Drivers of 1/10 drift and touring cars need a steering servo that sits low in the chassis, answers quickly and holds the front wheels against side loads. They buy it from a hobby catalogue and fit it themselves, so it must drop into an existing servo mount, take existing horns and plug into an existing receiver. Cars run in heats of about five minutes, on dusty carpet and wet asphalt. Kerbs and crashes can push the steering to its end.

The product is a one-axis digital position servo with a splined output, mounting ears and a three-wire lead. The maker is a small precision metalworking shop that will build 5,000 a year. Its finest gear hob is module 0.3, and assembly is by hand.

| Need | Target or limit |
|---|---|
| Stall torque at 8.4 V | 1.77 N m |
| Speed at 8.4 V, unloaded | 706 deg/s |
| Torque held through a heat | 0.6 N m for 5 minutes |
| Input power at that torque | 12 W |
| Travel under command | at least 80 deg each way |
| Opening in the car's mount | 42 x 22 mm, with a 10 mm wide lead slot at the end |
| Depth below the mounting face | at most 19 mm |
| Height, base to tip of spline | at most 34 mm |
| Room for the ears | 60 x 20 mm |
| Mounting pattern | 48 x 10 mm, rubber bushes in 4.4 mm holes |
| Horn | 25-tooth spline, 5.9 mm, M3 screw; link at 20 mm radius |
| Supply and command | 6.0 to 8.4 V; 1520 µs neutral pulse, up to 333 Hz |
| Plug | keyed three-way servo plug, 2.54 mm pitch |
| Mass | at most 70 g |
| Environment | splashes and dust stay out |

---

## What the steering asks of the output

At stall the link pulls with 1.77 N m / 20 mm = 88 N. The speed of 706 deg/s is 118 rpm. A motor small enough for a 22 mm opening gives about a hundredth of the torque, so the gearing must be deep as well as low. Heat matters too: the servo holds torque for minutes in a closed case.

Heights below are from the base. Lengths run along the case from its centre, positive towards the output.

## Fitting motor and train under 34 mm

| Choice | Alternative | Why it loses |
|---|---|---|
| Output gear beside the motor, light gears above it | Whole train above the motor | The output gear would rise from 15.4 to about 21.1 mm, and the spline tip from 30.8 to 36.5 mm |
| Four meshes | Three, keeping the last at 42:9 | The others need about 57:9 each. With motor and last pinion where they are, the shaft between them lands 8 mm off the midline, and its 17.5 mm wheel leaves the case |
| Lower bearing inside the output gear | Bearing below the gear | It adds about 2.6 mm and uses most of the spare height |
| Pins held at both ends | Pins held in the deck only | The last mesh's 224 N, 2.95 mm above the deck, gives 660 N mm, or 2,000 MPa in a 1.5 mm pin |

The motor stands upright at x = -10.9, the output at x = 10.7. The closed body is 41 x 20 mm.

## Motor and ratio

The bought coreless motor is 16 mm across and 14.8 mm long. It gives 26,200 rpm free and 13 mN m at 4.4 A. The teeth are 9:19, 10:44, 10:43 and 9:42, or 186:1.

- Speed: 706 deg/s needs 21,900 rpm. The motor's free speed would give 843 deg/s, and the controller holds it back.
- Torque: the board limits current to 4.2 A, or 12.4 mN m. With an assumed 5 % loss per mesh, 12.4 mN m x 186 x 0.81 = 1.87 N m.
- Power: 0.6 N m takes about 1.4 A, so at most 1.4 x 8.4 = 11.8 W, with the full voltage on the motor; holding still takes less.

## Teeth that survive a stall

| Mesh | Module | Torque on the driving gear at stall | Flank pressure, estimated | Softer gear bears |
|---|---|---|---|---|
| Motor to gear 1 | 0.3 | 0.012 N m | 980 MPa | 1,500 MPa |
| Gear 1 to gear 2 | 0.3 | 0.023 N m | 1,150 MPa | 1,500 MPa |
| Gear 2 to gear 3 | 0.3 | 0.10 N m | 2,000 MPa | 2,400 MPa |
| Gear 3 to output | 0.4 | 0.40 N m | 1,790 MPa | 2,400 MPa |

The last mesh carries 1.77 N m / 8.4 mm = 211 N along the pitch circle, or 224 N along the line of action. It gets module 0.4 and a 5.1 mm face. The first two meshes can use steel tempered to 45 HRC. The last two need a 60 HRC case. The pinion in gear 1 gets that case too, because it is the same piece as the one in gear 2. Bending at the tooth roots is highest at wheel 3: 67 N on 1.5 x 0.3 mm is 148 MPa before form and notch factors, which must be worked in before release.

Pinions are shifted outward and wheels inward. Each compound gear is a pinion whose teeth are ground down to a stub at one end and pressed, 0.03 mm tight, into its wheel. A hob could not cut the pinion teeth right up to a wheel made in one piece with them.

## Carrying the horn's pull

Two 6 x 10 x 2.5 mm ball bearings stand 7.4 mm apart between centres. With the link level with the middle of the spline and pulling against the tooth force, the lower one takes 188 N from the teeth and 54 N from the link, 242 N in all. With the link pulling the same way as the teeth, the upper takes 179 N. The lower runs on a hollow post of the deck. Its bending stress there is 242 N x 1.25 mm / 16.8 mm³ = 18 MPa.

Only the lower bearing's outer ring is pressed in, on the bench. The other rings slide, so closing the case puts no force through the balls.

## Knowing the angle, and stopping

A 220 degree potentiometer sits under the deck. Its slit blade passes up through the post and springs into a socket in the output gear. Blade and socket lie 0.3 mm off the axis and fit one way only.

The controller stops at 90 degrees each way. A lug under the gear meets the ends of a groove in the deck at 95 degrees, inside the potentiometer's range. At stall the lug pushes with 1.77 N m / 6.4 mm = 277 N.

## Heat, water and the lead

At 1.4 A the winding makes 1.4² x 1.9 ohm = 3.7 W. Thermal compound fills the 0.05 mm gap round the can and leads heat into the aluminium wall, which has three grooves outside. Over five minutes that is 1.1 kJ; spread over 55 g at about 0.6 J/g K, it warms the servo by some 34 K. The winding runs hotter; its rise over the can has yet to be worked out.

O-rings of 0.5 mm cord close both seams and the screw heads, squeezed by 20 %. A 0.8 mm ring seals the shaft, squeezed by 12 %. The lead's three 22 AWG cores are bonded into a rubber grommet whose inner flange takes a pull.

## Materials and processes at 5,000 a year

| Pieces | Material | Process | What it asks of the shape |
|---|---|---|---|
| Middle case, two covers | Aluminium 6061-T6, black anodised | Milled from block | Rounded upright corners; all features reached from above, below or the sides |
| Motor pinion, wheels 1 and 2 | 42CrMo4, 45 HRC, nickel | Turned, hobbed, tempered | Module 0.3 or coarser |
| Small and long pinions, wheel 3 | 16MnCr5, 60 HRC case, nickel | Turned, hobbed, hardened, ground | Plain ends for the hob's run-out |
| Output gear | 16MnCr5, 60 HRC case, nickel | Metal injection moulded, then turned, hobbed and ground | Draft on the spline |
| Control board | FR4 | Etched, reflowed | Clears the corner columns |
| Insulator | PET film | Die-cut | Flat |
| Grommet | NBR | Compression moulded | Strips off its core |

The spline's pitch is π x 5.9 / 25 = 0.74 mm, finer than a module 0.3 hob cuts. That is why the output gear is moulded. Its gear teeth are still hobbed.

Motor, potentiometer, bearings, hardened pins, screws, O-rings and the lead with plug are bought.

## Building it by hand

1. Press the three pins into the middle case.
2. Press the pinion on the motor, backing the shaft through the hole in its cap. Slide the motor in from below and screw it from above. Its two screws are not opposite, so its polarity cannot be reversed.
3. Screw in the potentiometer, then the board with its lead and grommet. Solder the motor's tabs and the potentiometer's legs.
4. Set this body on the bottom cover with its insulator and seal.
5. Drop in the output gear, then gears 3, 1 and 2. Grease them and add the upper bearing, shaft ring and seal.
6. Inspect the open train, lower the top cover and drive four M2 screws from below.

Removing those screws opens the train for service. The same screws free the bottom cover, which gives access to the board's solder joints.

## Check against the brief

| Target | Verdict |
|---|---|
| 1.77 N m stall | To be tested; 1.87 N m calculated cold, and the margin hangs on mesh losses. With the winding 34 K warmer, 8.4 V / 2.15 ohm = 3.9 A gives 1.74 N m, a miss; the ratio must be deeper, at the cost of spare speed |
| 706 deg/s | To be tested; 16 % of motor speed is in hand |
| 0.6 N m for 5 minutes | To be tested; about ten minutes estimated in still air |
| 12 W | To be tested; 11.8 W calculated |
| Travel of 80 deg each way | Met, 90 deg |
| Opening 42 x 22 mm, lead slot 10 mm | Met, 41 x 20 mm; the boot is 7.6 mm wide |
| Depth 19 mm | Met, 17 mm |
| Height 34 mm | Met, 30.8 mm |
| Ears within 60 x 20 mm | Met, 54 x 18 mm |
| Mounting pattern | Met, 48 x 10 mm with 4.4 mm open holes |
| Horn | Met, 25 teeth on 5.9 mm, M3 |
| Supply and command | To be tested with the finished controller |
| Plug | Met, bought to that pitch |
| 70 g | Met: 55 g nominal, and 60 g if the piece estimates are summed |
| Splashes and dust | To be tested |
| Kerbs and crashes | Not shown; the stall alone gives 277 N, and the impact on lug, groove and last mesh must be worked out |

The trade-offs I accept, and what stays open:

- A stall puts 4.2² x 1.9 = 34 W into the winding, so the board must cut the current back after about a second. The plug bears only 3 A continuously. The finished controller has yet to prove that it protects both.
- There is no brake; without power the wheels can push the servo round.
- The top cover must find three pins and a bearing at once, so the pin seats in deck and cover are held to a position of 0.025 mm.
- The lower bearing's 242 N at stall exceeds the static rating usual for its size, about 220 N. It must give way to one with a higher rating, which then needs a test for dented races.

design.py (build123d, millimetres) builds the pieces and their assembly, and ends with product, the parts list, where each made piece names the folder of its shop programs. Its other words: bodies: what moves as one, the first standing still; joins: how the copies of a body hold; joints: a tree, each at 0 in the pose drawn; stops: copies that meet at the end of a range; couples: gears, screws, belts and cables; cables: drawn only; order: each copy with the way it comes from, and how far; show: about six seconds of the product at work; beside: lies by the product; part_of: the larger machine; yearly: how many are made in a year; spec: the ratings, loads, sizes and flows of such a product; drives: what moves each axis; tools: tool points with their payload; tolerances: datums, sizes and fits that matter, by piece. Part 1 of 2:

FILE: design.py
from math import acos, asin, atan2, cos, degrees, dist, pi, radians, sin, tan
from typing import NamedTuple

from build123d import *


# ---- Case. Heights are measured from the underside of the bottom cover.
CASE_L, CASE_W, CASE_H, CORNER_R = 41, 20, 26.3, 2
SEAM_Z, SHOULDER_Z, DECK_Z, BOSS_Z = 4.4, 13.9, 15, 21
EDGE, SHOULDER_EDGE = 0.15, 0.25  # edge breaks
LEAD_IN = 0.3  # of seats and pockets
SPIGOT_L, SPIGOT_W, SPIGOT_R = 39, 18, 1.4  # the deck, and the bottom cover's lip
SPIGOT_PLAY = 0.05  # a side
PILOT_PLAY = 0.03  # round the bushes of motor and potentiometer
LIP_Z = 5.4
SEAL_CORD, REBATE_W, REBATE_H = 0.5, 0.6, 0.4  # the case seals are squeezed by 20 %
GROOVE_W, GROOVE_DEPTH, GROOVE_PITCH, GROOVE_Z, GROOVES = 1, 0.4, 2.15, 9.1, 3
GROOVE_LEVELS = [GROOVE_Z + (k - (GROOVES - 1) / 2) * GROOVE_PITCH for k in range(GROOVES)]
SCREW_X, SCREW_Y, SCREW_HOLE = 18.1, 7.6, 2.1
CORNERS = [(sx * SCREW_X, sy * SCREW_Y) for sx, sy in ((1, 1), (-1, 1), (-1, -1), (1, -1))]
NOTCH_H, NOTCH_R = 1.4, 2  # room for the case screws' heads
SCREW_SEAL_BORE = 3.15  # a ring under each head, squeezed like the case seals
POCKET_R = 1.6  # upright corners of milled pockets
COLUMN_R = 1.8  # metal round each case screw
BOSS_X, BOSS_D, BOSS_W, BOSS_END_X = -10.2, 18.3, 17.4, -18.1
BOSS_RELIEF_R = 2.7  # clears the long pinion
ROOM_W, ROOM_END_X, ROOM_Z, MOTOR_WALL = 16.6, 18.8, 9.5, 1  # room for the electrics
BAY_END_X, BAY_Y, BAY_Z = 4.6, 2.2, 13.6  # lightening pockets under the deck
TRAY_L, FLOOR, LEDGE_R, LEDGE_Z = 38.2, 0.8, 2.8, 2.1  # inside of the bottom cover; four ledges roof the notches
BOARD_SCREW_X, BOARD_SCREW_Y, BOARD_THREAD_L = 14.6, 5.9, 3.8  # the board is screwed down beside the lead
BOARD_POST_D, BOARD_RIB_W = 3.2, 3.3  # onto two posts that end flush with the seam
BOARD_SCREWS = [(BOARD_SCREW_X, s * BOARD_SCREW_Y) for s in (-1, 1)]


# ---- Gear train: 9:19, 10:44, 10:43 and 9:42, or 186 to 1.
class Teeth(NamedTuple):
    module: float
    count: int
    shift: float
    topping: float = 0  # the tips are turned back so far, which leaves them a land
    backlash: float = 0.015

    @property
    def tip_d(self):
        return self.module * (self.count + 2 + 2 * self.shift) - 2 * self.topping

    @property
    def root_d(self):
        return self.module * (self.count - 2.5 + 2 * self.shift)


PRESSURE_ANGLE, PINION_TOPPING = 20, 0.03
MOTOR_PINION = Teeth(0.3, 9, 0.4, PINION_TOPPING)
WHEEL_1 = Teeth(0.3, 19, -0.15)  # 23 teeth of module 0.25 are finer than the finest hob
SMALL_PINION = Teeth(0.3, 10, 0.4, PINION_TOPPING)  # in gears 1 and 2
WHEEL_2 = Teeth(0.3, 44, -0.4)
WHEEL_3 = Teeth(0.3, 43, -0.4)
LONG_PINION = Teeth(0.4, 9, 0.35, PINION_TOPPING)
OUTPUT_WHEEL = Teeth(0.4, 42, -0.35)


def centres(pinion, wheel):
    return pinion.module * ((pinion.count + wheel.count) / 2 + pinion.shift + wheel.shift)


def polar(origin, length, angle):
    return (origin[0] + length * cos(radians(angle)), origin[1] + length * sin(radians(angle)))


def heading(a, b):
    return degrees(atan2(b[1] - a[1], b[0] - a[0]))


def apex(a, to_a, b, to_b):
    """The point at these distances from a and b, on the right of the line from a to b."""
    base = dist(a, b)
    return polar(a, to_a, heading(a, b) - degrees(acos((base**2 + to_a**2 - to_b**2) / (2 * base * to_a))))


def meshed(teeth, at, mate, mate_at, mate_turn):
    """The turn at which a gear's teeth stand in the gaps of its mate."""
    line = heading(mate_at, at)
    return (line + 180 - (180 - (line - mate_turn) * mate.count) / teeth.count) % (360 / teeth.count)


OUTPUT_AT, MOTOR_AT, PIN_2_ANGLE = (10.7, 0), (-10.9, 0), 193.5
PIN_3_AT = polar(OUTPUT_AT, centres(LONG_PINION, OUTPUT_WHEEL), 180)
PIN_2_AT = polar(PIN_3_AT, centres(SMALL_PINION, WHEEL_3), PIN_2_ANGLE)
PIN_1_AT = apex(PIN_2_AT, centres(SMALL_PINION, WHEEL_2), MOTOR_AT, centres(MOTOR_PINION, WHEEL_1))
GEAR_3_TURN = meshed(LONG_PINION, PIN_3_AT, OUTPUT_WHEEL, OUTPUT_AT, 0)
GEAR_2_TURN = meshed(SMALL_PINION, PIN_2_AT, WHEEL_3, PIN_3_AT, GEAR_3_TURN)
GEAR_1_TURN = meshed(SMALL_PINION, PIN_1_AT, WHEEL_2, PIN_2_AT, GEAR_2_TURN)
ROTOR_TURN = meshed(MOTOR_PINION, MOTOR_AT, WHEEL_1, PIN_1_AT, GEAR_1_TURN)

PIN_D, SHORT_PIN_L, LONG_PIN_L = 1.5, 5.5, 12
SHORT_PIN_Z = 19.55  # pressed right through the boss's roof onto an anvil; the motor's face then backs it
LONG_PIN_Z = 12.4  # floor of its seat
PIN_PRESS_D, PIN_RUN_D = 1.48, 1.54  # holes that grip a pin, and that run or slide on one
SEAT_POSITION = 0.025  # of the pin seats in deck and top cover, so that the cover goes over pins and bearing at once
END_PLAY = 0.05  # under each pinion
BORE_EDGE = 0.1  # lead-in of small bores
STUB_PRESS = 0.03  # a pinion's teeth, ground down to a stub, bite into its wheel's ground bore like a knurl
SMALL_BORE, LONG_BORE = 3, 3.5  # of the wheels
WHEEL_1_T, WHEEL_2_T, WHEEL_3_T = 1.2, 1.1, 1.5
SMALL_PINION_L, SMALL_STUB_L = 3.15, 1.25  # wheel 2 passes 0.25 over gear 3
LONG_PINION_L, LONG_STUB_L = 7.65, 1.55
MOTOR_PINION_L, MOTOR_PINION_Z, MOTOR_PINION_BORE = 2, 20.6, 1.19
SMALL_PINION_Z, LONG_PINION_Z = BOSS_Z + END_PLAY, DECK_Z + END_PLAY
WHEEL_1_Z = SMALL_PINION_Z + SMALL_STUB_L - WHEEL_1_T
WHEEL_2_Z = SMALL_PINION_Z + SMALL_PINION_L - SMALL_STUB_L
WHEEL_3_Z = LONG_PINION_Z + LONG_PINION_L - LONG_STUB_L

# ---- Output gear and its two MR106 bearings
BEARING_BORE, BEARING_D, BEARING_W = 6, 10, 2.5
LOWER_SEAT_D = 9.995  # M6, ground; the only pressed ring, and it is pressed by itself on the bench
JOURNAL_D, UPPER_SEAT_D = 5.99, 10.01  # g6 on shaft and post, G6 in the cover: these slide together, so no assembly force passes the balls
INNER_RING_D, OUTER_RING_BORE, SHIELD_D, SHIELD_DROP = 7, 9.1, 8.3, 0.15
LOWER_BEARING_Z, UPPER_BEARING_Z = 15.5, 22.9
OUTPUT_Z, OUTPUT_T, NECK_D = 15.4, 5.1, 6.6
SPLINE_TEETH, SPLINE_D, SPLINE_ROOT_D, SPLINE_LAND = 25, 5.9, 5.3, 3  # the standard 25T servo spline; lands in degrees
SPLINE_Z, TIP_Z, TIP_EDGE = 26.6, 30.8, 0.35  # the spline's foot stands over the cover's collar, so no horn rubs
SPLINE_TAPER = 0.04  # draft for the mould
HORN_THREAD, HORN_THREAD_L = 3, 5  # M3 for the horn's screw
HORN_DRILL_D, HORN_DRILL_L, DRILL_POINT = 2.5, 5.85, 0.75
NECK_FILLET = 0.5  # against cracks in the quench
RING_RELIEF_D, RING_RELIEF_H = 9, 0.3  # clears the lower bearing's inner ring
SOCKET_L, SOCKET_W, SOCKET_DEPTH = 4.6, 1.56, 3.1  # pinches the potentiometer's slit blade by 0.04, so that it has no play
KEY_OFFSET = 0.3  # blade and socket lie off the axis and fit one way only
POST_SHOULDER_D = 6.8
SHAFT_RING_CORD = 0.8
TRAVEL, OVERTRAVEL = 90, 5  # the controller's limit each way, and from there to the hard stop
STOP_R, STOP_GROOVE_W, STOP_GROOVE_Z = 6.4, 2.4, 13.3  # the hard stop is a groove in the deck
LUG_W, LUG_ANGLE, LUG_Z = 2, 10, 13.55  # and a lug under the gear, whose ends have the radius of the groove's

MOTOR_D, MOTOR_L, MOTOR_FACE_Z = 16, 14.8, 19.5
MOTOR_BORE = 16.1  # guides the can; thermal compound fills the gap, so that the finned wall cools it
MOTOR_CAP_D, MOTOR_CAP_H = 13, 0.8  # the plastic brush cap keeps the steel can off the board
MOTOR_ANVIL_HOLE = 1  # in the cap: an anvil pin backs the shaft while the pinion is pressed on
MOTOR_BUSH_D, MOTOR_BUSH_H, MOTOR_SHAFT_D, MOTOR_SHAFT_L = 5, 1, 1.2, 3.1
MOTOR_TAB_Y, MOTOR_TAB_D, MOTOR_TAB_L = 5.5, 1, 1.8
MOTOR_PCD, MOTOR_THREAD_L = 10, 2.2
MOTOR_SCREW_ANGLES = (240, 30)  # not opposite, so the motor fits with one polarity only
SMALL_THREAD, SMALL_PITCH, SMALL_HOLE = 1.6, 0.35, 1.7  # M1.6
SMALL_HEAD_D, SMALL_HEAD_H = 3.2, 1.3  # ISO 7045
MOTOR_SCREW_L, MOTOR_SCREW_HEAD, MOTOR_SCREW_SUNK = 3, 2.6, 0.2
MOTOR_SCREWS = [polar(MOTOR_AT, MOTOR_PCD / 2, angle) for angle in MOTOR_SCREW_ANGLES]

# ---- Potentiometer, board and lead
POT_D, POT_TOP_Z, POT_EAR_T, POT_EAR_Y, POT_EAR_W, POT_PLAY = 9, 12.5, 1, 6.4, 3.2, 0.2
POT_BUSH_D, POT_BUSH_H, POT_SHAFT_D, POT_TIP_Z = 4, 2.5, 3, 21.2  # the blade finds its socket before the bearing finds the post
POT_BLADE_T, POT_BLADE_L, POT_SLIT = 1.6, 5, 0.4
POT_POCKET_Z = POT_TOP_Z + POT_PLAY  # only its ears bear
POT_SCREW_L, POT_THREAD_L = 3, 2.6
POT_LEG_D, POT_LEG_L, POT_LEG_PITCH, POT_LEG_X = 0.6, 5.6, 2, -3.4  # three stiff legs stand in the board
POT_SCREWS = [(OUTPUT_AT[0], s * POT_EAR_Y) for s in (-1, 1)]
BOARD_T, BOARD_PLAY, BOARD_SCREW_L = 0.8, 0.2, 4
BOARD_Z = SEAM_Z - BOARD_T
MOTOR_TAB_HOLE, LEAD_HOLE, SENSOR_HOLE, BOARD_HOLE = 1.3, 1, 0.9, 1.8
MOTOR_TABS = [(MOTOR_AT[0], s * MOTOR_TAB_Y) for s in (-1, 1)]
LEAD_PADS = [(13.9, k * 2.2) for k in (-1, 0, 1)]
SENSOR_PADS = [(OUTPUT_AT[0] + POT_LEG_X, k * POT_LEG_PITCH) for k in (-1, 0, 1)]
INSULATOR_T, INSULATOR_PLAY = 0.2, 0.3
WIRE_D, WIRE_PITCH, LEAD_Z = 1.3, 1.35, 7.3
EXIT_W, EXIT_Z = 6.4, 8.8  # the grommet's notch
GROMMET_OVER, GROMMET_HOLE, GROMMET_PITCH = 0.3, 1.2, 1.7  # wider and higher than its notch, and tight on each core: squeezed by 16 to 19 %
BOOT_L, FLANGE_T, FLANGE_LAP = 2, 0.8, 0.6  # the cores are bonded into the grommet, whose inner flange takes a pull on the lead
PLUG_L, PLUG_W, PLUG_T, PLUG_PITCH, PLUG_AT = 14, 7.8, 2.6, 2.54, (6, 17)  # JR servo plug

# ---- Top cover, at its heights on the closed servo
EAR_SPAN, EAR_W, EAR_Z, EAR_T, EAR_CORNER = 54, 18, 17, 2.5, 1.5
MOUNT_X, MOUNT_Y, MOUNT_HOLE, MOUNT_GAP = 48, 10, 4.4, 2.6  # the standard servo pattern, 48 x 10, for rubber bushes
HOOD_Z, HOOD_EDGE, COLLAR_D, COLLAR_H = 21, 1, 12, 0.2
BOSS_PLAY = 0.2  # all round the motor boss
CEILING_Z, CEILING_END_X, PAD_D, PAD_PLAY, PIN_SEAT_Z = 25, -3, 2.8, 0.1, 25.3
GEAR_ROOM_Z = LONG_PINION_Z + LONG_PINION_L + PAD_PLAY  # keeps gear 3 down
PAD_Z = SMALL_PINION_Z + SMALL_PINION_L + PAD_PLAY  # keeps gears 1 and 2 down
UPPER_SEAT_Z = UPPER_BEARING_Z + BEARING_W + PAD_PLAY  # the case screws put no load on the bearings
SHAFT_RING_BORE, SHAFT_RING_ROOM, SHAFT_HOLE = 7.4, 0.85, 6.2  # the ring is squeezed by 12 %
SHAFT_RING_Z = UPPER_BEARING_Z + BEARING_W + SHAFT_RING_ROOM
CASE_THREAD, CASE_PITCH, CASE_THREAD_L, CASE_SCREW_L, CASE_HEAD_D, CASE_HEAD_H = 2, 0.4, 3.1, 16, 3.8, 1.3  # M2; the head bears well outside its seal
CASE_KEY, CASE_KEY_DEPTH = 1.3, 0.9  # its hexagon socket
COVER_AT, SCREWS_AT, SCREWS_APART = (-71.5, 0), (-59, 25.5), 4.2
SCREW_LEAN = (CASE_HEAD_D - CASE_THREAD) / 2 / CASE_SCREW_L

UP = (Align.CENTER, Align.CENTER, Align.MIN)
DOWN = (Align.CENTER, Align.CENTER, Align.MAX)


# ---- Outlines
def level(z):
    return Plane.XY.offset(z)


def edges_at(part, z):
    return part.edges().filter_by_position(Axis.Z, z - 0.001, z + 0.001).filter_by(Plane.XY)


def rounds_at(part, z, d):
    return [e for e in edges_at(part, z).filter_by(GeomType.CIRCLE) if abs(2 * e.radius - d) < 0.001]


def gear_outline(teeth):
    """Involute teeth with round roots; one tooth points along +X."""
    angle = radians(PRESSURE_ANGLE)
    base, tip, root = teeth.module * teeth.count / 2 * cos(angle), teeth.tip_d / 2, teeth.root_d / 2
    thickness = teeth.module * (pi / 2 + 2 * teeth.shift * tan(angle)) - teeth.backlash
    involute = lambda a: tan(a) - a
    half = lambda r: degrees(thickness / (teeth.module * teeth.count) + involute(angle) - involute(acos(min(base / r, 1))))
    foot, pitch = root + 0.25 * teeth.module, 360 / teeth.count
    radii = [foot + (tip - foot) * k / 5 for k in range(6)]
    with BuildSketch() as outline:
        with BuildLine():
            for turn in (k * pitch for k in range(teeth.count)):
                rise = [polar((0, 0), r, turn - half(r)) for r in radii]
                fall = [polar((0, 0), r, turn + half(r)) for r in reversed(radii)]
                Spline(rise)
                ThreePointArc(rise[-1], polar((0, 0), tip, turn), fall[0])
                Spline(fall)
                ThreePointArc(fall[-1], polar((0, 0), max(root, foot - foot * radians(pitch / 2 - half(foot)) * 0.7), turn + pitch / 2), polar((0, 0), foot, turn + pitch - half(foot)))
        make_face()
    return outline.sketch


def spline_corners(less=0):
    pitch = 360 / SPLINE_TEETH
    tooth = ((SPLINE_ROOT_D, SPLINE_LAND - pitch), (SPLINE_D, -SPLINE_LAND), (SPLINE_D, SPLINE_LAND), (SPLINE_ROOT_D, pitch - SPLINE_LAND))
    return [polar((0, 0), (d - less) / 2, k * pitch + angle / 2) for k in range(SPLINE_TEETH) for d, angle in tooth]


def case_outline(inset=0):
    with BuildSketch() as outline:
        RectangleRounded(CASE_L - 2 * inset, CASE_W - 2 * inset, CORNER_R - inset)
    return outline.sketch


def spigot_outline(grow=0):
    with BuildSketch() as outline:
        RectangleRounded(SPIGOT_L + 2 * grow, SPIGOT_W + 2 * grow, SPIGOT_R + grow)
    return outline.sketch


def boss_outline():
    with BuildSketch() as outline:
        with Locations((BOSS_X, 0)):
            Circle(BOSS_D / 2)
        with Locations((BOSS_END_X, 0)):
            Rectangle(CASE_L, BOSS_W, align=(Align.MIN, Align.CENTER), mode=Mode.INTERSECT)
        with Locations(PIN_3_AT):
            Circle(BOSS_RELIEF_R, mode=Mode.SUBTRACT)
    return outline.sketch


def room_outline():
    """The middle case's room for the electrics, between the motor's wall and the output end. A rib joins each board post to the corner behind it."""
    r, slant = BOARD_RIB_W / 2, radians(heading(BOARD_SCREWS[1], CORNERS[0]))
    rib = [(x, BOARD_SCREW_Y + (x - BOARD_SCREW_X) * tan(slant) - r / cos(slant)) for x in (ROOM_END_X, BOARD_SCREW_X - r)]
    side = [*rib, (BOARD_SCREW_X - r, ROOM_W / 2), (MOTOR_AT[0], ROOM_W / 2)]
    with BuildSketch() as outline:
        Polygon(*side, *[(x, -y) for x, y in reversed(side)], align=None)
        with Locations(MOTOR_AT):
            Circle(MOTOR_BORE / 2 + MOTOR_WALL, mode=Mode.SUBTRACT)
        fillet(outline.vertices(), POCKET_R)
    return outline.sketch


def recess_outline(grow):
    """The middle case's recess for the lip, or its seal rebate; the board's posts stay standing in it."""
    with BuildSketch() as outline:
        add(spigot_outline(grow))
        with Locations(*BOARD_SCREWS):
            Circle(BOARD_POST_D / 2, mode=Mode.SUBTRACT)
    return outline.sketch


def bay_outlines():
    with BuildSketch() as outline:
        with Locations(MOTOR_AT):
            Rectangle(BAY_END_X - MOTOR_AT[0], ROOM_W, align=(Align.MIN, Align.CENTER))
            Circle(MOTOR_BORE / 2 + MOTOR_WALL, mode=Mode.SUBTRACT)
        Rectangle(CASE_L, 2 * BAY_Y, mode=Mode.SUBTRACT)
        fillet(outline.vertices(), POCKET_R)
    return outline.sketch


def stop_groove_outline():
    reach = TRAVEL + OVERTRAVEL + LUG_ANGLE
    with BuildSketch() as outline:
        with BuildLine(mode=Mode.PRIVATE):
            arc = CenterArc(OUTPUT_AT, STOP_R, -reach, 2 * reach)
        SlotArc(arc, STOP_GROOVE_W)
    return outline.sketch


def lug_outline():
    with BuildSketch() as outline:
        with BuildLine(mode=Mode.PRIVATE):
            arc = CenterArc((0, 0), STOP_R, -LUG_ANGLE, 2 * LUG_ANGLE)
        SlotArc(arc, STOP_GROOVE_W)
        Circle(STOP_R + LUG_W / 2, mode=Mode.INTERSECT)
        Circle(STOP_R - LUG_W / 2, mode=Mode.SUBTRACT)
    return outline.sketch


def socket_outline(grow=0):
    with BuildSketch() as outline:
        with Locations((0, KEY_OFFSET)):
            SlotOverall(SOCKET_L + 2 * grow, SOCKET_W + 2 * grow)
    return outline.sketch


def tray_outline(column_r, inset=0):
    """A pocket of the bottom cover, which goes round the four corner columns."""
    with BuildSketch() as outline:
        Rectangle(TRAY_L - 2 * inset, ROOM_W - 2 * inset)
        with Locations(*CORNERS):
            Circle(column_r + inset, mode=Mode.SUBTRACT)
        fillet(outline.vertices(), POCKET_R - inset)
    return outline.sketch


def notch_outlines():
    with BuildSketch() as outline:
        with GridLocations(2 * (SCREW_X - NOTCH_R) + CASE_W / 2, 2 * (SCREW_Y - NOTCH_R) + CASE_W / 2, 2, 2):
            RectangleRounded(CASE_W / 2, CASE_W / 2, NOTCH_R)
    return outline.sketch


def ear_outline():
    with BuildSketch() as outline:
        Rectangle(EAR_SPAN, EAR_W)
        chamfer(outline.vertices(), EAR_CORNER)
        with GridLocations(MOUNT_X, MOUNT_Y, 2, 2):
            Circle(MOUNT_HOLE / 2, mode=Mode.SUBTRACT)
        with GridLocations(EAR_SPAN, MOUNT_Y, 2, 2):
            Rectangle(EAR_SPAN - MOUNT_X, MOUNT_GAP, mode=Mode.SUBTRACT)
    return outline.sketch


def hood_outline():
    with BuildSketch() as outline:
        SlotOverall(CASE_L, CASE_W)
    return outline.sketch


def gear_room_outline():
    with BuildSketch() as outline:
        SlotOverall(SPIGOT_L + 2 * SPIGOT_PLAY, SPIGOT_W + 2 * SPIGOT_PLAY)
    return outline.sketch


def boss_room_outline():
    """The top cover's relief round the motor boss."""
    with BuildSketch() as outline:
        with Locations((BOSS_X, 0)):
            Circle(BOSS_D / 2 + BOSS_PLAY)
        Rectangle(CASE_L, SPIGOT_W + 2 * SPIGOT_PLAY, mode=Mode.INTERSECT)
    return outline.sketch


def ceiling_outline():
    """The top cover's upper pocket over gears 1 and 2, which stops short of the long pin's seat."""
    with BuildSketch() as outline:
        add(gear_room_outline())
        with Locations((CEILING_END_X, 0)):
            Rectangle(CASE_L, CASE_W, align=(Align.MIN, Align.CENTER), mode=Mode.SUBTRACT)
        fillet(outline.vertices().group_by(Axis.X)[-1], POCKET_R)
        with Locations(PIN_2_AT):
            Circle(WHEEL_2.tip_d / 2 + PAD_PLAY)
    return outline.sketch


# ---- Case
def make_middle_case():
    with BuildPart() as case:
        with BuildSketch(level(SEAM_Z)):
            add(case_outline())
        extrude(amount=SHOULDER_Z - SEAM_Z)
        chamfer(edges_at(case, SHOULDER_Z), SHOULDER_EDGE)
        chamfer(edges_at(case, SEAM_Z), EDGE)
        # cooling grooves
        with BuildSketch(*map(level, GROOVE_LEVELS)):
            add(case_outline(-1))
            add(case_outline(GROOVE_DEPTH), mode=Mode.SUBTRACT)
        extrude(amount=GROOVE_W / 2, both=True, mode=Mode.SUBTRACT)
        # deck, motor boss and the lower bearing's post
        with BuildSketch(level(SHOULDER_Z)):
            add(spigot_outline())
        extrude(amount=DECK_Z - SHOULDER_Z)
        chamfer(edges_at(case, DECK_Z), EDGE)
        with BuildSketch(level(DECK_Z)):
            add(boss_outline())
        extrude(amount=BOSS_Z - DECK_Z)
        chamfer(edges_at(case, BOSS_Z), BORE_EDGE)
        with Locations((*OUTPUT_AT, DECK_Z)):
            Cylinder(POST_SHOULDER_D / 2, LOWER_BEARING_Z - DECK_Z, align=UP)
            Cylinder(JOURNAL_D / 2, LOWER_BEARING_Z + BEARING_W - DECK_Z, align=UP)
        chamfer(rounds_at(case, LOWER_BEARING_Z + BEARING_W, JOURNAL_D), LEAD_IN)
        with BuildSketch(level(DECK_Z)):
            add(stop_groove_outline())
        extrude(amount=STOP_GROOVE_Z - DECK_Z, mode=Mode.SUBTRACT)
        # from below: seal rebate, recess for the lip, room, bays, motor bore and the potentiometer's pocket
        for outline, z in ((recess_outline(REBATE_W), SEAM_Z + REBATE_H), (recess_outline(SPIGOT_PLAY), LIP_Z), (room_outline(), ROOM_Z), (bay_outlines(), BAY_Z)):
            with BuildSketch(level(SEAM_Z)):
                add(outline)
            extrude(amount=z - SEAM_Z, mode=Mode.SUBTRACT)
        with Locations((*MOTOR_AT, MOTOR_FACE_Z)):
            Cylinder(MOTOR_BORE / 2, MOTOR_L, align=DOWN, mode=Mode.SUBTRACT)
        with Locations((*OUTPUT_AT, ROOM_Z)):
            Cylinder((POT_D + POT_PLAY) / 2, POT_POCKET_Z - ROOM_Z, align=UP, mode=Mode.SUBTRACT)
        chamfer(rounds_at(case, LIP_Z, MOTOR_BORE) + rounds_at(case, ROOM_Z, POT_D + POT_PLAY), LEAD_IN)
        with Locations((CASE_L / 2, 0, SEAM_Z)):
            Box(2 * (CASE_L / 2 - ROOM_END_X) + 1, EXIT_W, EXIT_Z - SEAM_Z, align=UP, mode=Mode.SUBTRACT)
        with Locations(*[(*at, ROOM_Z) for at in POT_SCREWS]):
            Cylinder(SMALL_THREAD / 2, POT_THREAD_L, align=UP, mode=Mode.SUBTRACT)
        with Locations(*[(*at, SEAM_Z) for at in BOARD_SCREWS]):
            Cylinder(SMALL_THREAD / 2, BOARD_THREAD_L, align=UP, mode=Mode.SUBTRACT)
        # from above: pilots, pin seats and screw holes
        with Locations((*MOTOR_AT, BOSS_Z)):
            Hole((MOTOR_BUSH_D + PILOT_PLAY) / 2)
        chamfer(rounds_at(case, MOTOR_FACE_Z, MOTOR_BUSH_D + PILOT_PLAY), EDGE)
        with Locations((*OUTPUT_AT, BOSS_Z)):
            Hole((POT_BUSH_D + PILOT_PLAY) / 2)
        with Locations(*[(*at, BOSS_Z) for at in MOTOR_SCREWS]):
            CounterSinkHole(SMALL_HOLE / 2, MOTOR_SCREW_HEAD / 2 + MOTOR_SCREW_SUNK, counter_sink_angle=90)
        for at, top, floor in ((PIN_1_AT, BOSS_Z, MOTOR_FACE_Z), (PIN_2_AT, BOSS_Z, MOTOR_FACE_Z), (PIN_3_AT, DECK_Z, LONG_PIN_Z)):
            with Locations((*at, floor)):
                Cylinder(PIN_PRESS_D / 2, top - floor, align=UP, mode=Mode.SUBTRACT)
            chamfer(rounds_at(case, top, PIN_PRESS_D), BORE_EDGE)
        with Locations(*[(*at, DECK_Z) for at in CORNERS]):
            Hole(SCREW_HOLE / 2)
    return case.part


def make_bottom_cover():
    with BuildPart() as cover:
        extrude(case_outline(), amount=SEAM_Z)
        chamfer(edges_at(cover, SEAM_Z), EDGE)
        extrude(notch_outlines(), amount=NOTCH_H, mode=Mode.SUBTRACT)
        chamfer(edges_at(cover, 0), BORE_EDGE)
        with BuildSketch(level(SEAM_Z)):
            add(spigot_outline())
        extrude(amount=LIP_Z - SEAM_Z)
        chamfer(edges_at(cover, LIP_Z), EDGE)
        for outline, z in ((tray_outline(COLUMN_R), LEDGE_Z), (tray_outline(LEDGE_R), FLOOR)):
            with BuildSketch(level(LIP_Z)):
                add(outline)
            extrude(amount=z - LIP_Z, mode=Mode.SUBTRACT)
        with Locations(*[(*at, NOTCH_H) for at in CORNERS]):
            Hole(SCREW_HOLE / 2)
            Cylinder(SCREW_SEAL_BORE / 2, REBATE_H, align=UP, mode=Mode.SUBTRACT)
    return cover.part


def make_top_cover():
    with BuildPart() as cover:
        with BuildSketch(level(SHOULDER_Z)):
            add(hood_outline())
        extrude(amount=CASE_H - SHOULDER_Z)
        chamfer(edges_at(cover, CASE_H), HOOD_EDGE)
        with BuildSketch(level(SHOULDER_Z)):
            add(case_outline())
        extrude(amount=HOOD_Z - SHOULDER_Z)
        with BuildSketch(level(EAR_Z)):
            add(ear_outline())
        extrude(amount=EAR_T)
        with Locations((*OUTPUT_AT, CASE_H)):
            Cylinder(COLLAR_D / 2, COLLAR_H, align=UP)
        # from below: seal rebate, recess for the deck, and the rooms of boss and gears
        for outline, z in ((spigot_outline(REBATE_W), SHOULDER_Z + REBATE_H), (spigot_outline(SPIGOT_PLAY), DECK_Z), (gear_room_outline(), GEAR_ROOM_Z),
                           (boss_room_outline(), BOSS_Z + BOSS_PLAY), (ceiling_outline(), CEILING_Z)):
            with BuildSketch(level(SHOULDER_Z)):
                add(outline)
            extrude(amount=z - SHOULDER_Z, mode=Mode.SUBTRACT)
        # thrust pads over gears 1 and 2, and the pins' seats
        with Locations((*PIN_1_AT, CEILING_Z), (*PIN_2_AT, CEILING_Z)):
            Cylinder(PAD_D / 2, CEILING_Z - PAD_Z, align=DOWN)
        with Locations(*[(*at, PIN_SEAT_Z) for at in (PIN_1_AT, PIN_2_AT, PIN_3_AT)]):
            Cylinder(PIN_RUN_D / 2, PIN_SEAT_Z - GEAR_ROOM_Z, align=DOWN, mode=Mode.SUBTRACT)
        chamfer(rounds_at(cover, PAD_Z, PIN_RUN_D) + rounds_at(cover, GEAR_ROOM_Z, PIN_RUN_D), BORE_EDGE)
        # seats of the upper bearing and the shaft ring
        with Locations((*OUTPUT_AT, GEAR_ROOM_Z)):
            Cylinder(UPPER_SEAT_D / 2, UPPER_SEAT_Z - GEAR_ROOM_Z, align=UP, mode=Mode.SUBTRACT)
            Cylinder(SHAFT_RING_BORE / 2, SHAFT_RING_Z - GEAR_ROOM_Z, align=UP, mode=Mode.SUBTRACT)
            Hole(SHAFT_HOLE / 2)
        chamfer(rounds_at(cover, GEAR_ROOM_Z, UPPER_SEAT_D), LEAD_IN)
        chamfer(rounds_at(cover, UPPER_SEAT_Z, SHAFT_RING_BORE), EDGE)
        with Locations(*[(*at, DECK_Z) for at in CORNERS]):
            Cylinder(CASE_THREAD / 2, CASE_THREAD_L, align=UP, mode=Mode.SUBTRACT)
    return cover.part


def make_grommet():
    """Along +X from the outer face of the end wall, about the middle wire. Its foot continues the middle case's recess and seal rebate."""
    wall, rim = CASE_L / 2 - ROOM_END_X, (CASE_L - SPIGOT_L) / 2
    top, lip, foot = EXIT_Z - LEAD_Z, LIP_Z - LEAD_Z, SEAM_Z - LEAD_Z
    inward = (Align.MAX, Align.CENTER, Align.MIN)
    with BuildPart() as grommet:
        with BuildSketch(Plane.YZ):
            with Locations((0, (top + foot) / 2)):
                RectangleRounded(EXIT_W + 2 * FLANGE_LAP, top - foot + 2 * FLANGE_LAP, 2 * FLANGE_LAP)
        extrude(amount=BOOT_L, taper=12)
        for depth, z in ((wall, lip), (rim - SPIGOT_PLAY, foot + REBATE_H), (rim - REBATE_W, foot)):
            with Locations((0, 0, z)):
                Box(depth, EXIT_W + GROMMET_OVER, top + GROMMET_OVER - z, align=inward)
        with Locations((-wall, 0, lip)):
            Box(FLANGE_T, EXIT_W + 2 * FLANGE_LAP, top - lip + FLANGE_LAP, align=inward)
        with BuildSketch(Plane.YZ):
            with GridLocations(GROMMET_PITCH, 0, 3, 1):
                Circle(GROMMET_HOLE / 2)
        extrude(amount=2 * BOOT_L, both=True, mode=Mode.SUBTRACT)
    return grommet.part


def make_insulator():
    with BuildPart() as sheet:
        extrude(tray_outline(LEDGE_R, INSULATOR_PLAY), amount=INSULATOR_T)
    return sheet.part


def make_control_board():
    with BuildPart() as board:
        extrude(tray_outline(COLUMN_R, BOARD_PLAY), amount=BOARD_T)
        for pads, d in ((MOTOR_TABS, MOTOR_TAB_HOLE), (LEAD_PADS, LEAD_HOLE), (SENSOR_PADS, SENSOR_HOLE), (BOARD_SCREWS, BOARD_HOLE)):
            with Locations(*pads):
                Hole(d / 2)
    return board.part


# ---- Gears
def wheel(teeth, width, bore):
    with BuildPart() as gear:
        extrude(gear_outline(teeth), amount=width)
        Hole(bore / 2)
        chamfer(rounds_at(gear, 0, bore) + rounds_at(gear, width, bore), BORE_EDGE)
    return gear.part


def pinion(teeth, length, stub_l, wheel_bore):
    """The stub is at the upper end; the wheel is pressed down to its shoulder."""
    stub_r = (wheel_bore + STUB_PRESS) / 2
    with BuildPart() as gear:
        extrude(gear_outline(teeth), amount=length)
        with BuildSketch(Plane.XZ):
            Polygon((stub_r, length - stub_l), (teeth.tip_d, length - stub_l), (teeth.tip_d, length), (stub_r - BORE_EDGE, length), (stub_r, length - BORE_EDGE), align=None)
        revolve(axis=Axis.Z, mode=Mode.SUBTRACT)
        Hole(PIN_RUN_D / 2)
        chamfer(rounds_at(gear, 0, PIN_RUN_D) + rounds_at(gear, length, PIN_RUN_D), BORE_EDGE)
    return gear.part


def make_motor_pinion():
    return wheel(MOTOR_PINION, MOTOR_PINION_L, MOTOR_PINION_BORE)


def make_wheel_1():
    return wheel(WHEEL_1, WHEEL_1_T, SMALL_BORE)


def make_wheel_2():
    return wheel(WHEEL_2, WHEEL_2_T, SMALL_BORE)


def make_wheel_3():
    return wheel(WHEEL_3, WHEEL_3_T, LONG_BORE)


def make_small_pinion():
    return pinion(SMALL_PINION, SMALL_PINION_L, SMALL_STUB_L, SMALL_BORE)


def make_long_pinion():
    return pinion(LONG_PINION, LONG_PINION_L, LONG_STUB_L, LONG_BORE)


def spline():
    """At its height on the output gear."""
    tip, r = TIP_Z - OUTPUT_Z, SPLINE_D / 2
    with BuildPart() as teeth:
        with BuildSketch(level(SPLINE_Z - OUTPUT_Z)):
            Polygon(*spline_corners(), align=None)
        with BuildSketch(level(tip)):
            Polygon(*spline_corners(SPLINE_TAPER), align=None)
        loft(ruled=True)
        with BuildSketch(Plane.XZ):
            Polygon((r - TIP_EDGE, tip), (r + TIP_EDGE, tip - 2 * TIP_EDGE), (r + TIP_EDGE, tip), align=None)
        revolve(axis=Axis.Z, mode=Mode.SUBTRACT)
    return teeth.part


def socket():
    """The room for the potentiometer's blade with its lead-in, at its height in the output gear."""
    mouth = LOWER_BEARING_Z + BEARING_W + RING_RELIEF_H - OUTPUT_Z
    with BuildPart() as room:
        with BuildSketch(level(mouth)):
            add(socket_outline())
        extrude(amount=SOCKET_DEPTH)
        with BuildSketch(level(mouth)):
            add(socket_outline(LEAD_IN))
        extrude(amount=LEAD_IN, taper=45)
    return room.part


def make_output_gear():
    tip, foot, seat_floor = TIP_Z - OUTPUT_Z, SPLINE_Z - OUTPUT_Z, LOWER_BEARING_Z + BEARING_W - OUTPUT_Z
    with BuildPart() as gear:
        add(spline())
        extrude(gear_outline(OUTPUT_WHEEL), amount=OUTPUT_T)
        Cylinder(NECK_D / 2, UPPER_BEARING_Z - OUTPUT_Z, align=UP)
        fillet(rounds_at(gear, OUTPUT_T, NECK_D), NECK_FILLET)
        Cylinder(JOURNAL_D / 2, foot - LEAD_IN, align=UP)
        with Locations((0, 0, foot)):
            Cone(JOURNAL_D / 2, SPLINE_D / 2, LEAD_IN, align=DOWN)
        with Locations((0, 0, tip)):
            CounterSinkHole(HORN_THREAD / 2, HORN_THREAD / 2 + BORE_EDGE, HORN_THREAD_L, counter_sink_angle=90)
            Hole(HORN_DRILL_D / 2, HORN_DRILL_L)
        with Locations((0, 0, tip - HORN_DRILL_L)):
            Cone(0, HORN_DRILL_D / 2, DRILL_POINT, align=DOWN, mode=Mode.SUBTRACT)
        # from below: the lower bearing's seat, the potentiometer's socket and the stop lug
        Cylinder(LOWER_SEAT_D / 2, seat_floor, align=UP, mode=Mode.SUBTRACT)
        Cylinder(RING_RELIEF_D / 2, seat_floor + RING_RELIEF_H, align=UP, mode=Mode.SUBTRACT)
        chamfer(rounds_at(gear, 0, LOWER_SEAT_D), LEAD_IN)
        add(socket(), mode=Mode.SUBTRACT)
        extrude(lug_outline(), amount=LUG_Z - OUTPUT_Z, dir=(0, 0, 1))
    return gear.part


# ---- Bought parts
def turned(*corners):
    with BuildPart() as part:
        with BuildSketch(Plane.XZ):
            Polygon(*corners, align=None)
        revolve(axis=Axis.Z)
    return part.part


def make_motor():
    """Can, front bush, inner magnet, brush cap and two solder tabs; the front face is at z = 0."""
    front, can, cap, magnet_d, magnet_l = 2.6, 0.9, 1.6, 11.6, 8.6
    with BuildPart() as motor:
        Cylinder(MOTOR_D / 2, MOTOR_L - MOTOR_CAP_H, align=DOWN)
        chamfer(motor.edges().filter_by(GeomType.CIRCLE), LEAD_IN)
        Cylinder(MOTOR_CAP_D / 2, MOTOR_L, align=DOWN)
        Cylinder(MOTOR_BUSH_D / 2, MOTOR_BUSH_H, align=UP)
        chamfer(rounds_at(motor, MOTOR_BUSH_H, MOTOR_BUSH_D), LEAD_IN)
        with Locations((0, 0, -front)):
            Cylinder(MOTOR_D / 2 - can, MOTOR_L - front - cap, align=DOWN, mode=Mode.SUBTRACT)
            Cylinder(magnet_d / 2, magnet_l, align=DOWN)
        with Locations((0, 0, MOTOR_BUSH_H)):
            Cylinder(MOTOR_SHAFT_D / 2 + 0.02, MOTOR_L, align=DOWN, mode=Mode.SUBTRACT)
        Hole(MOTOR_ANVIL_HOLE / 2)
        with Locations(*[polar((0, 0), MOTOR_PCD / 2, angle) for angle in MOTOR_SCREW_ANGLES]):
            Cylinder(SMALL_THREAD / 2, MOTOR_THREAD_L, align=DOWN, mode=Mode.SUBTRACT)
        with Locations(*[(0, y, -MOTOR_L) for _, y in MOTOR_TABS]):
            Cylinder(MOTOR_TAB_D / 2, MOTOR_TAB_L, align=DOWN)
        chamfer(rounds_at(motor, -MOTOR_L - MOTOR_TAB_L, MOTOR_TAB_D), LEAD_IN)
    return motor.part


def make_rotor():
    """Shaft, commutator disc and the self-supporting tubular winding."""
    winding_d, winding_t, winding_l, disc_z, disc_t = 13.6, 0.7, 9.4, -12.4, 0.9
    with BuildPart() as rotor:
        with Locations((0, 0, disc_z)):
            Cylinder(winding_d / 2, winding_l, align=UP)
        with Locations((0, 0, disc_z + disc_t)):
            Cylinder(winding_d / 2 - winding_t, winding_l, align=UP, mode=Mode.SUBTRACT)
        with Locations((0, 0, MOTOR_SHAFT_L)):
            Cylinder(MOTOR_SHAFT_D / 2, MOTOR_SHAFT_L + MOTOR_L - MOTOR_BUSH_H - END_PLAY, align=DOWN)
        chamfer(rounds_at(rotor, MOTOR_SHAFT_L, MOTOR_SHAFT_D), EDGE)
    return rotor.part


def make_potentiometer():
    """The front face is at z = 0."""
    depth = POT_TOP_Z - ROOM_Z + POT_EAR_T
    with BuildPart() as pot:
        Cylinder(POT_D / 2, depth, align=DOWN)
        Cylinder(POT_BUSH_D / 2, POT_BUSH_H, align=UP)
        chamfer(rounds_at(pot, POT_BUSH_H, POT_BUSH_D) + rounds_at(pot, 0, POT_D), LEAD_IN)
        with BuildSketch(level(-depth)):
            SlotCenterToCenter(2 * POT_EAR_Y, POT_EAR_W, rotation=90)
            with GridLocations(0, 2 * POT_EAR_Y, 1, 2):
                Circle(SMALL_HOLE / 2, mode=Mode.SUBTRACT)
        extrude(amount=POT_EAR_T)
        with Locations(*[(POT_LEG_X, y, -depth) for _, y in SENSOR_PADS]):
            Cylinder(POT_LEG_D / 2, POT_LEG_L, align=DOWN)
        chamfer(rounds_at(pot, -depth - POT_LEG_L, POT_LEG_D), EDGE)
        with Locations((0, 0, -2)):
            Cylinder(POT_SHAFT_D / 2 + 0.02, POT_BUSH_H + 2, align=UP, mode=Mode.SUBTRACT)
    return pot.part


def make_potentiometer_shaft():
    tip = POT_TIP_Z - POT_TOP_Z
    blade_z = tip - POT_BLADE_L
    with BuildPart() as shaft:
        with Locations((0, 0, -2)):
            Cylinder(POT_SHAFT_D / 2, tip + 2, align=UP)
        with Locations(*[(0, KEY_OFFSET + s * (POT_BLADE_T + POT_SHAFT_D) / 2, blade_z) for s in (-1, 1)]):
            Box(POT_SHAFT_D, POT_SHAFT_D, tip, align=UP, mode=Mode.SUBTRACT)
        chamfer(edges_at(shaft, tip), LEAD_IN)
        with Locations((0, KEY_OFFSET, blade_z)):
            Box(2 * POT_SHAFT_D, POT_SLIT, tip, align=UP, mode=Mode.SUBTRACT)
    return shaft.part


def make_inner_ring():
    with BuildPart() as ring:
        Cylinder(INNER_RING_D / 2, BEARING_W, align=UP)
        with Locations((0, 0, SHIELD_DROP)):  # balls and cage
            Cylinder(SHIELD_D / 2, BEARING_W - 2 * SHIELD_DROP, align=UP)
        with Locations((0, 0, BEARING_W / 2)):
            Cylinder(OUTER_RING_BORE / 2 + 0.15, 0.8)
        Hole(BEARING_BORE / 2)
        chamfer(rounds_at(ring, 0, BEARING_BORE) + rounds_at(ring, BEARING_W, BEARING_BORE), BORE_EDGE)
    return ring.part


def make_outer_ring():
    with BuildPart() as ring:
        Cylinder(BEARING_D / 2, BEARING_W, align=UP)
        fillet(ring.edges().filter_by(GeomType.CIRCLE), EDGE)
        Hole(OUTER_RING_BORE / 2)
        with Locations((0, 0, BEARING_W / 2)):
            Cylinder(OUTER_RING_BORE / 2 + 0.17, 0.84, mode=Mode.SUBTRACT)
    return ring.part


def dowel(length, end):
    with BuildPart() as pin:
        Cylinder(PIN_D / 2, length, align=UP)
        chamfer(pin.edges().filter_by(GeomType.CIRCLE), end)
    return pin.part


def make_short_pin():
    return dowel(SHORT_PIN_L, BORE_EDGE)


def make_long_pin():
    return dowel(LONG_PIN_L, EDGE)


def make_shaft_ring():
    with BuildPart() as ring:
        Torus((BEARING_BORE + SHAFT_RING_CORD) / 2, SHAFT_RING_CORD / 2)
    return ring.part


def make_screw_seal():
    """Stretched over the screw, under its head."""
    with BuildPart() as ring:
        with Locations((0, 0, -SEAL_CORD / 2)):
            Torus((CASE_THREAD + SEAL_CORD) / 2, SEAL_CORD / 2)
    return ring.part


def make_case_seal():
    """An O-ring, stretched round the spigot."""
    path = spigot_outline(SEAL_CORD / 2).wire()
    with BuildPart() as seal:
        with BuildSketch(Plane(path @ 0, z_dir=path % 0)):
            Circle(SEAL_CORD / 2)
        sweep(path=path)
    return seal.part


def cross_recess(across, depth):
    with BuildPart() as recess:
        Cone(across / 6, across / 2, depth, align=DOWN)
        with BuildSketch():
            Rectangle(across, across / 4)
            Rectangle(across / 4, across)
        extrude(amount=-depth, mode=Mode.INTERSECT)
    return recess.part


def pan_screw(d, length, head_d, head_h):
    with BuildPart() as screw:
        Cylinder(head_d / 2, head_h, align=UP)
        fillet(edges_at(screw, head_h), head_h / 2)
        Cylinder(d / 2, length, align=DOWN)
        with Locations((0, 0, head_h)):
            add(cross_recess(d, 0.7 * head_h), mode=Mode.SUBTRACT)
    return screw.part


def make_case_screw():
    with BuildPart() as screw:
        Cylinder(CASE_HEAD_D / 2, CASE_HEAD_H, align=UP)
        chamfer(edges_at(screw, CASE_HEAD_H), EDGE)
        Cylinder(CASE_THREAD / 2, CASE_SCREW_L, align=DOWN)
        with BuildSketch(level(CASE_HEAD_H)):
            RegularPolygon(CASE_KEY / 2, 6, major_radius=False)
        extrude(amount=-CASE_KEY_DEPTH, mode=Mode.SUBTRACT)
    return screw.part


def make_potentiometer_screw():
    return pan_screw(SMALL_THREAD, POT_SCREW_L, SMALL_HEAD_D, SMALL_HEAD_H)


def make_board_screw():
    return pan_screw(SMALL_THREAD, BOARD_SCREW_L, SMALL_HEAD_D, SMALL_HEAD_H)


def make_motor_screw():
    with BuildPart() as screw:
        Cone(SMALL_THREAD / 2, MOTOR_SCREW_HEAD / 2, (MOTOR_SCREW_HEAD - SMALL_THREAD) / 2, align=DOWN)
        Cylinder(SMALL_THREAD / 2, MOTOR_SCREW_L, align=DOWN)
        add(cross_recess(SMALL_THREAD, 0.7), mode=Mode.SUBTRACT)
    return screw.part


def make_plug():
    """The wires enter at x = 0; two bevelled edges key it."""
    with BuildPart() as plug:
        Box(PLUG_L, PLUG_W, PLUG_T, align=(Align.MAX, Align.CENTER, Align.MIN))
        chamfer(plug.edges().filter_by(Axis.X).group_by(Axis.Z)[-1], 0.6)
        with Locations(*[(0, k * PLUG_PITCH, PLUG_T / 2) for k in (-1, 0, 1)]):
            Box(4, 1.6, 1.6, mode=Mode.SUBTRACT)
        with Locations(*[(-PLUG_L, k * PLUG_PITCH, PLUG_T / 2) for k in (-1, 0, 1)]):
            Box(12, 0.9, 0.9, mode=Mode.SUBTRACT)
        with Locations(*[(-9, k * PLUG_PITCH, 0) for k in (-1, 0, 1)]):
            Box(3, 1.4, 0.6, mode=Mode.SUBTRACT)
    return plug.part


def at(place, z, turn=0, flip=False):
    return Location((*place, z), (0, 0, turn)) * Rot(180 * flip, 0, 0)

if __name__ == "__main__":
    small_pinion, short_pin, inner_ring, outer_ring = make_small_pinion(), make_short_pin(), make_inner_ring(), make_outer_ring()
    case_seal, case_screw, motor_screw = make_case_seal(), make_case_screw(), make_motor_screw()
    pot_screw, board_screw = make_potentiometer_screw(), make_board_screw()
    lying = Rot(0, -90 + degrees(asin(SCREW_LEAN)), 0)
    screw_seal, laid_down = make_screw_seal(), [at(polar(SCREWS_AT, k * SCREWS_APART, 0), CASE_HEAD_D / 2, -90) * lying for k in range(len(CORNERS))]
    assembly = Compound(children=[
        Location((0, 0, 0)) * make_bottom_cover(),  # Bottom cover-1
        Location((0, 0, 0)) * make_middle_case(),  # Middle case-1
        Location((0, 0, FLOOR)) * make_insulator(),  # Insulator-1
        Location((0, 0, SEAM_Z + REBATE_H / 2)) * case_seal,  # Case seal-1
        Location((0, 0, SHOULDER_Z + SEAL_CORD / 2)) * case_seal,  # Case seal-2
        Location((0, 0, BOARD_Z)) * make_control_board(),  # Control board-1
        *[at(place, BOARD_Z, flip=True) * board_screw for place in BOARD_SCREWS],  # Board screw
        Location((CASE_L / 2, 0, LEAD_Z)) * make_grommet(),  # Grommet-1
        at(PLUG_AT, 0) * make_plug(),  # Plug-1
        at(MOTOR_AT, MOTOR_FACE_Z) * make_motor(),  # Motor-1
        at(MOTOR_AT, MOTOR_FACE_Z) * make_rotor(),  # Rotor-1
        *[at(place, BOSS_Z - MOTOR_SCREW_SUNK, 20) * motor_screw for place in MOTOR_SCREWS],  # Motor screw
        at(MOTOR_AT, MOTOR_PINION_Z, ROTOR_TURN) * make_motor_pinion(),  # Motor pinion-1
        at(PIN_1_AT, SHORT_PIN_Z) * short_pin,  # Short pin-1
        at(PIN_1_AT, SMALL_PINION_Z + SMALL_PINION_L, GEAR_1_TURN, flip=True) * small_pinion,  # Small pinion-1
        at(PIN_1_AT, WHEEL_1_Z, GEAR_1_TURN) * make_wheel_1(),  # Wheel 1-1
        at(PIN_2_AT, SHORT_PIN_Z) * short_pin,  # Short pin-2
        at(PIN_2_AT, SMALL_PINION_Z, GEAR_2_TURN) * small_pinion,  # Small pinion-2
        at(PIN_2_AT, WHEEL_2_Z, GEAR_2_TURN) * make_wheel_2(),  # Wheel 2-1
        at(PIN_3_AT, LONG_PIN_Z) * make_long_pin(),  # Long pin-1
        at(PIN_3_AT, LONG_PINION_Z, GEAR_3_TURN) * make_long_pinion(),  # Long pinion-1
        at(PIN_3_AT, WHEEL_3_Z, GEAR_3_TURN) * make_wheel_3(),  # Wheel 3-1
        at(OUTPUT_AT, OUTPUT_Z) * make_output_gear(),  # Output gear-1
        *[at(OUTPUT_AT, z) * inner_ring for z in (LOWER_BEARING_Z, UPPER_BEARING_Z)],  # Bearing inner ring
        *[at(OUTPUT_AT, z) * outer_ring for z in (LOWER_BEARING_Z, UPPER_BEARING_Z)],  # Bearing outer ring
        at(OUTPUT_AT, UPPER_BEARING_Z + BEARING_W + SHAFT_RING_CORD / 2) * make_shaft_ring(),  # Shaft ring-1
        at(OUTPUT_AT, POT_TOP_Z) * make_potentiometer(),  # Potentiometer-1
        at(OUTPUT_AT, POT_TOP_Z) * make_potentiometer_shaft(),  # Potentiometer shaft-1
        *[at(place, ROOM_Z - POT_EAR_T, flip=True) * pot_screw for place in POT_SCREWS],  # Potentiometer screw
        at(COVER_AT, -SHOULDER_Z, 90) * make_top_cover(),  # Top cover-1
        *[place * case_screw for place in laid_down],  # Case screw
        *[place * screw_seal for place in laid_down],  # Screw seal
    ])

MOTOR = "coreless DC motor 16 x 14.8, 8.4 V, 26200 rpm, 13 mN m and 4.4 A at stall, shaft 1.2 h5, anvil hole in the cap"
POT = "servo potentiometer 5 kohm, 220 degrees, conductive plastic, keyed slit blade, three board pins"
BEARING = "ball bearing MR106 6x10x2.5"
ALUMINIUM = {"material": "aluminium 6061-T6", "finish": "black anodised"}
# Flank pressure at stall and at the rated torque, in MPa: motor mesh 980 and 570, wheel 2 1150 and 670, wheel 3 2000 and 1160, output 1790 and 1040.
CASE_STEEL = {"material": "case-hardening steel 16MnCr5", "finish": "nickel"}  # 60 HRC: bears 2400, and 1500 for life
TEMPERED_STEEL = {"material": "alloy steel 42CrMo4", "finish": "nickel"}  # 45 HRC: bears 1500, and 900 for life
RATED_TORQUE, STALL_TORQUE = 0.6, 1.77
HORN_R = 20
SCREW_NUMBERS = range(1, len(CORNERS) + 1)
ABOVE, BELOW = [0, 0, 1], [0, 0, -1]


def thread(d, pitch, place, z0, z1, male=False):
    return {"male": male, "d": d, "pitch": pitch, "from": [*place, z0], "to": [*place, z1]}


def skin(place, d, z):
    return [place[0] + d / 2, place[1], z]


def hinge(name, place, z, **more):
    return {"name": name, "type": "hinge", "on": "case", "moves": name, "at": [*place, z], "axis": ABOVE, **more}


def put(*copies, way=ABOVE, travel=20):
    return {"put": list(copies), "from": way, "travel": travel}


def lead_wire(k, colour):
    """From its pad through the grommet, and round the back of the case to the plug."""
    y, exit_x = k * WIRE_PITCH, CASE_L / 2 + BOOT_L
    return {"d": WIRE_D, "finish": f"{colour} plastic", "through": [
        ["case", [*LEAD_PADS[k + 1], BOARD_Z + BOARD_T], [0.3, 0, 1]],
        ["case", [ROOM_END_X - FLANGE_T, k * GROMMET_PITCH, LEAD_Z], [1, 0, 0]],
        ["case", [exit_x, k * GROMMET_PITCH, LEAD_Z], [1, 0, 0]],
        ["case", [exit_x + 6.5 - y, PLUG_AT[1] / 2, LEAD_Z / 2 + 1], [0, 1, -0.4]],
        ["case", [exit_x - 2, PLUG_AT[1] - y, PLUG_T / 2], [-1, 0, 0]],
        ["case", [PLUG_AT[0], PLUG_AT[1] - k * PLUG_PITCH, PLUG_T / 2], [-1, 0, 0]]]}


SEAM_LAND_Y = (SPIGOT_W / 2 + REBATE_W + CASE_W / 2 - SHOULDER_EDGE) / 2
POST_SKIN, UPPER_SEAT_SKIN = skin(OUTPUT_AT, JOURNAL_D, LOWER_BEARING_Z + BEARING_W / 2), skin(OUTPUT_AT, UPPER_SEAT_D, UPPER_BEARING_Z + BEARING_W / 2)
DECK_SEATS = [skin(place, PIN_PRESS_D, z - PIN_D / 2) for place, z in ((PIN_1_AT, BOSS_Z), (PIN_2_AT, BOSS_Z), (PIN_3_AT, DECK_Z))]
COVER_SEATS = [skin(place, PIN_RUN_D, PIN_SEAT_Z - LEAD_IN) for place in (PIN_1_AT, PIN_2_AT, PIN_3_AT)]

product = {
    "name": "Low-profile digital steering servo",
    "yearly": 5000,
    "part_of": "radio-controlled model car",
    "pieces": {
        "Bottom cover": {"folder": "bottom_cover", **ALUMINIUM},
        "Middle case": {"folder": "middle_case", **ALUMINIUM},
        "Top cover": {"folder": "top_cover", **ALUMINIUM},
        "Motor pinion": {"folder": "motor_pinion", **TEMPERED_STEEL},
        "Small pinion": {"folder": "small_pinion", **CASE_STEEL},
        "Long pinion": {"folder": "long_pinion", **CASE_STEEL},
        "Wheel 1": {"folder": "wheel_1", **TEMPERED_STEEL},
        "Wheel 2": {"folder": "wheel_2", **TEMPERED_STEEL},
        "Wheel 3": {"folder": "wheel_3", **CASE_STEEL},
        "Output gear": {"folder": "output_gear", **CASE_STEEL},
        "Control board": {"folder": "control_board", "material": "FR4", "finish": "green plastic"},
        "Insulator": {"folder": "insulator", "material": "PET", "finish": "white plastic"},
        "Grommet": {"folder": "grommet", "material": "rubber NBR", "finish": "black rubber"},
        "Motor": {"bought": MOTOR, "material": "steel", "finish": "nickel", "grams": 15.5,
                  "threads": [thread(SMALL_THREAD, SMALL_PITCH, (x - MOTOR_AT[0], y), 0, -MOTOR_THREAD_L) for x, y in MOTOR_SCREWS]},
        "Rotor": {"bought": MOTOR, "material": "copper", "finish": "copper", "grams": 2},
        "Potentiometer": {"bought": POT, "material": "PBT-GF30", "finish": "black plastic", "grams": 0.7},
        "Potentiometer shaft": {"bought": POT, "material": "brass", "finish": "brass", "grams": 0.4},
        "Bearing inner ring": {"bought": BEARING, "material": "bearing steel 100Cr6", "finish": "chrome", "grams": 0.3},
        "Bearing outer ring": {"bought": BEARING, "material": "bearing steel 100Cr6", "finish": "chrome", "grams": 0.25},
        "Short pin": {"bought": "hardened ground axle pin 1.5x5.5, h5, length within 0.05", "material": "bearing steel 100Cr6", "finish": "chrome"},
        "Long pin": {"bought": "hardened dowel pin ISO 8734 1.5x12", "material": "bearing steel 100Cr6", "finish": "chrome"},
        "Shaft ring": {"bought": "ORING 6x0.8", "material": "rubber NBR", "finish": "black rubber"},
        "Case seal": {"bought": "O-ring 34 x 0.5, NBR 70", "material": "rubber NBR", "finish": "black rubber"},
        "Screw seal": {"bought": "O-ring 1.9 x 0.5, NBR 70", "material": "rubber NBR", "finish": "black rubber"},
        "Motor screw": {"bought": "countersunk cross-recess precision screw M1.6x3, yellow zinc, with locking patch", "material": "steel", "finish": "brass",
                        "threads": [thread(SMALL_THREAD, SMALL_PITCH, (0, 0), -0.5, -MOTOR_SCREW_L, male=True)]},
        "Potentiometer screw": {"bought": "ISO7045 M1.6x3"},  # set with threadlocker
        "Board screw": {"bought": "ISO7045 M1.6x4"},  # likewise
        "Case screw": {"bought": "low-head hexagon socket screw M2x16, head 3.8 x 1.3, with locking patch", "material": "steel", "finish": "blackened steel",
                       "threads": [thread(CASE_THREAD, CASE_PITCH, (0, 0), 0, -CASE_SCREW_L, male=True)]},
        "Plug": {"bought": "servo supply and signal lead, 3 x 22 AWG, with keyed JR plug, 2.54 mm pitch, 8.4 V, 3 A continuous", "material": "PA6", "finish": "black plastic", "grams": 0.5},
    },
    "tolerances": {  # deck and top cover share their datums: the seam, the output's axis and pin 3
        "Middle case": {"datums": [[0, SEAM_LAND_Y, SHOULDER_Z], POST_SKIN, DECK_SEATS[-1]], "features": [{"at": p, "position": SEAT_POSITION} for p in DECK_SEATS]},
        "Top cover": {"datums": [[0, SEAM_LAND_Y, SHOULDER_Z], UPPER_SEAT_SKIN, COVER_SEATS[-1]],
                      "features": [{"at": UPPER_SEAT_SKIN, "size": "JS7"}, *[{"at": p, "size": "H8", "position": SEAT_POSITION} for p in COVER_SEATS]]},
        "Motor pinion": {"features": [{"at": skin((0, 0), MOTOR_PINION_BORE, MOTOR_PINION_L / 2), "size": "JS6"}]},  # tight on every h5 shaft
    },
    "bodies": {
        "case": ["Bottom cover-1", "Middle case-1"],
        "output": ["Output gear-1", "Bearing outer ring-1", "Bearing inner ring-2", "Bearing outer ring-2", "Shaft ring-1", "Potentiometer shaft-1"],
        "gear 3": ["Long pinion-1", "Wheel 3-1"],
        "gear 2": ["Small pinion-2", "Wheel 2-1"],
        "gear 1": ["Small pinion-1", "Wheel 1-1"],
        "rotor": ["Rotor-1", "Motor pinion-1"],
    },
    "joins": [
        ["Middle case-1", "Bottom cover-1", "rests"],
        ["Insulator-1", "Bottom cover-1", "glue"],
        ["Control board-1", "Motor-1", "solder"],
        ["Control board-1", "Potentiometer-1", "solder"],
        ["Short pin-1", "Middle case-1", "press"],
        ["Short pin-2", "Middle case-1", "press"],
        ["Long pin-1", "Middle case-1", "press"],
        ["Bearing inner ring-1", "Middle case-1", "rests"],  # slid onto the post, down to its shoulder
        ["Case seal-2", "Middle case-1", "press"],  # stretched on by 4 %
        ["Motor pinion-1", "Rotor-1", "press"],
        ["Small pinion-1", "Wheel 1-1", "press"],
        ["Small pinion-2", "Wheel 2-1", "press"],
        ["Long pinion-1", "Wheel 3-1", "press"],
        ["Bearing outer ring-1", "Output gear-1", "press"],
        ["Bearing inner ring-2", "Output gear-1", "rests"],  # slid down to the neck; the top cover traps it
        ["Shaft ring-1", "Output gear-1", "press"],  # slipped on; the top cover squeezes it
        *[[f"Screw seal-{k}", f"Case screw-{k}", "press"] for k in SCREW_NUMBERS],  # stretched on
    ],
    "joints": [
        hinge("output", OUTPUT_AT, LOWER_BEARING_Z, range=[-TRAVEL, TRAVEL]),
        hinge("gear 3", PIN_3_AT, LONG_PINION_Z),
        hinge("gear 2", PIN_2_AT, SMALL_PINION_Z, lifts_off=True),  # with the cover off, only its weight keeps the topmost gear on its pin
        hinge("gear 1", PIN_1_AT, SMALL_PINION_Z),
        hinge("rotor", MOTOR_AT, MOTOR_FACE_Z),
    ],
    "stops": [{"joint": "output", "at": s * (TRAVEL + OVERTRAVEL), "between": ["Output gear-1", "Middle case-1"]} for s in (-1, 1)],
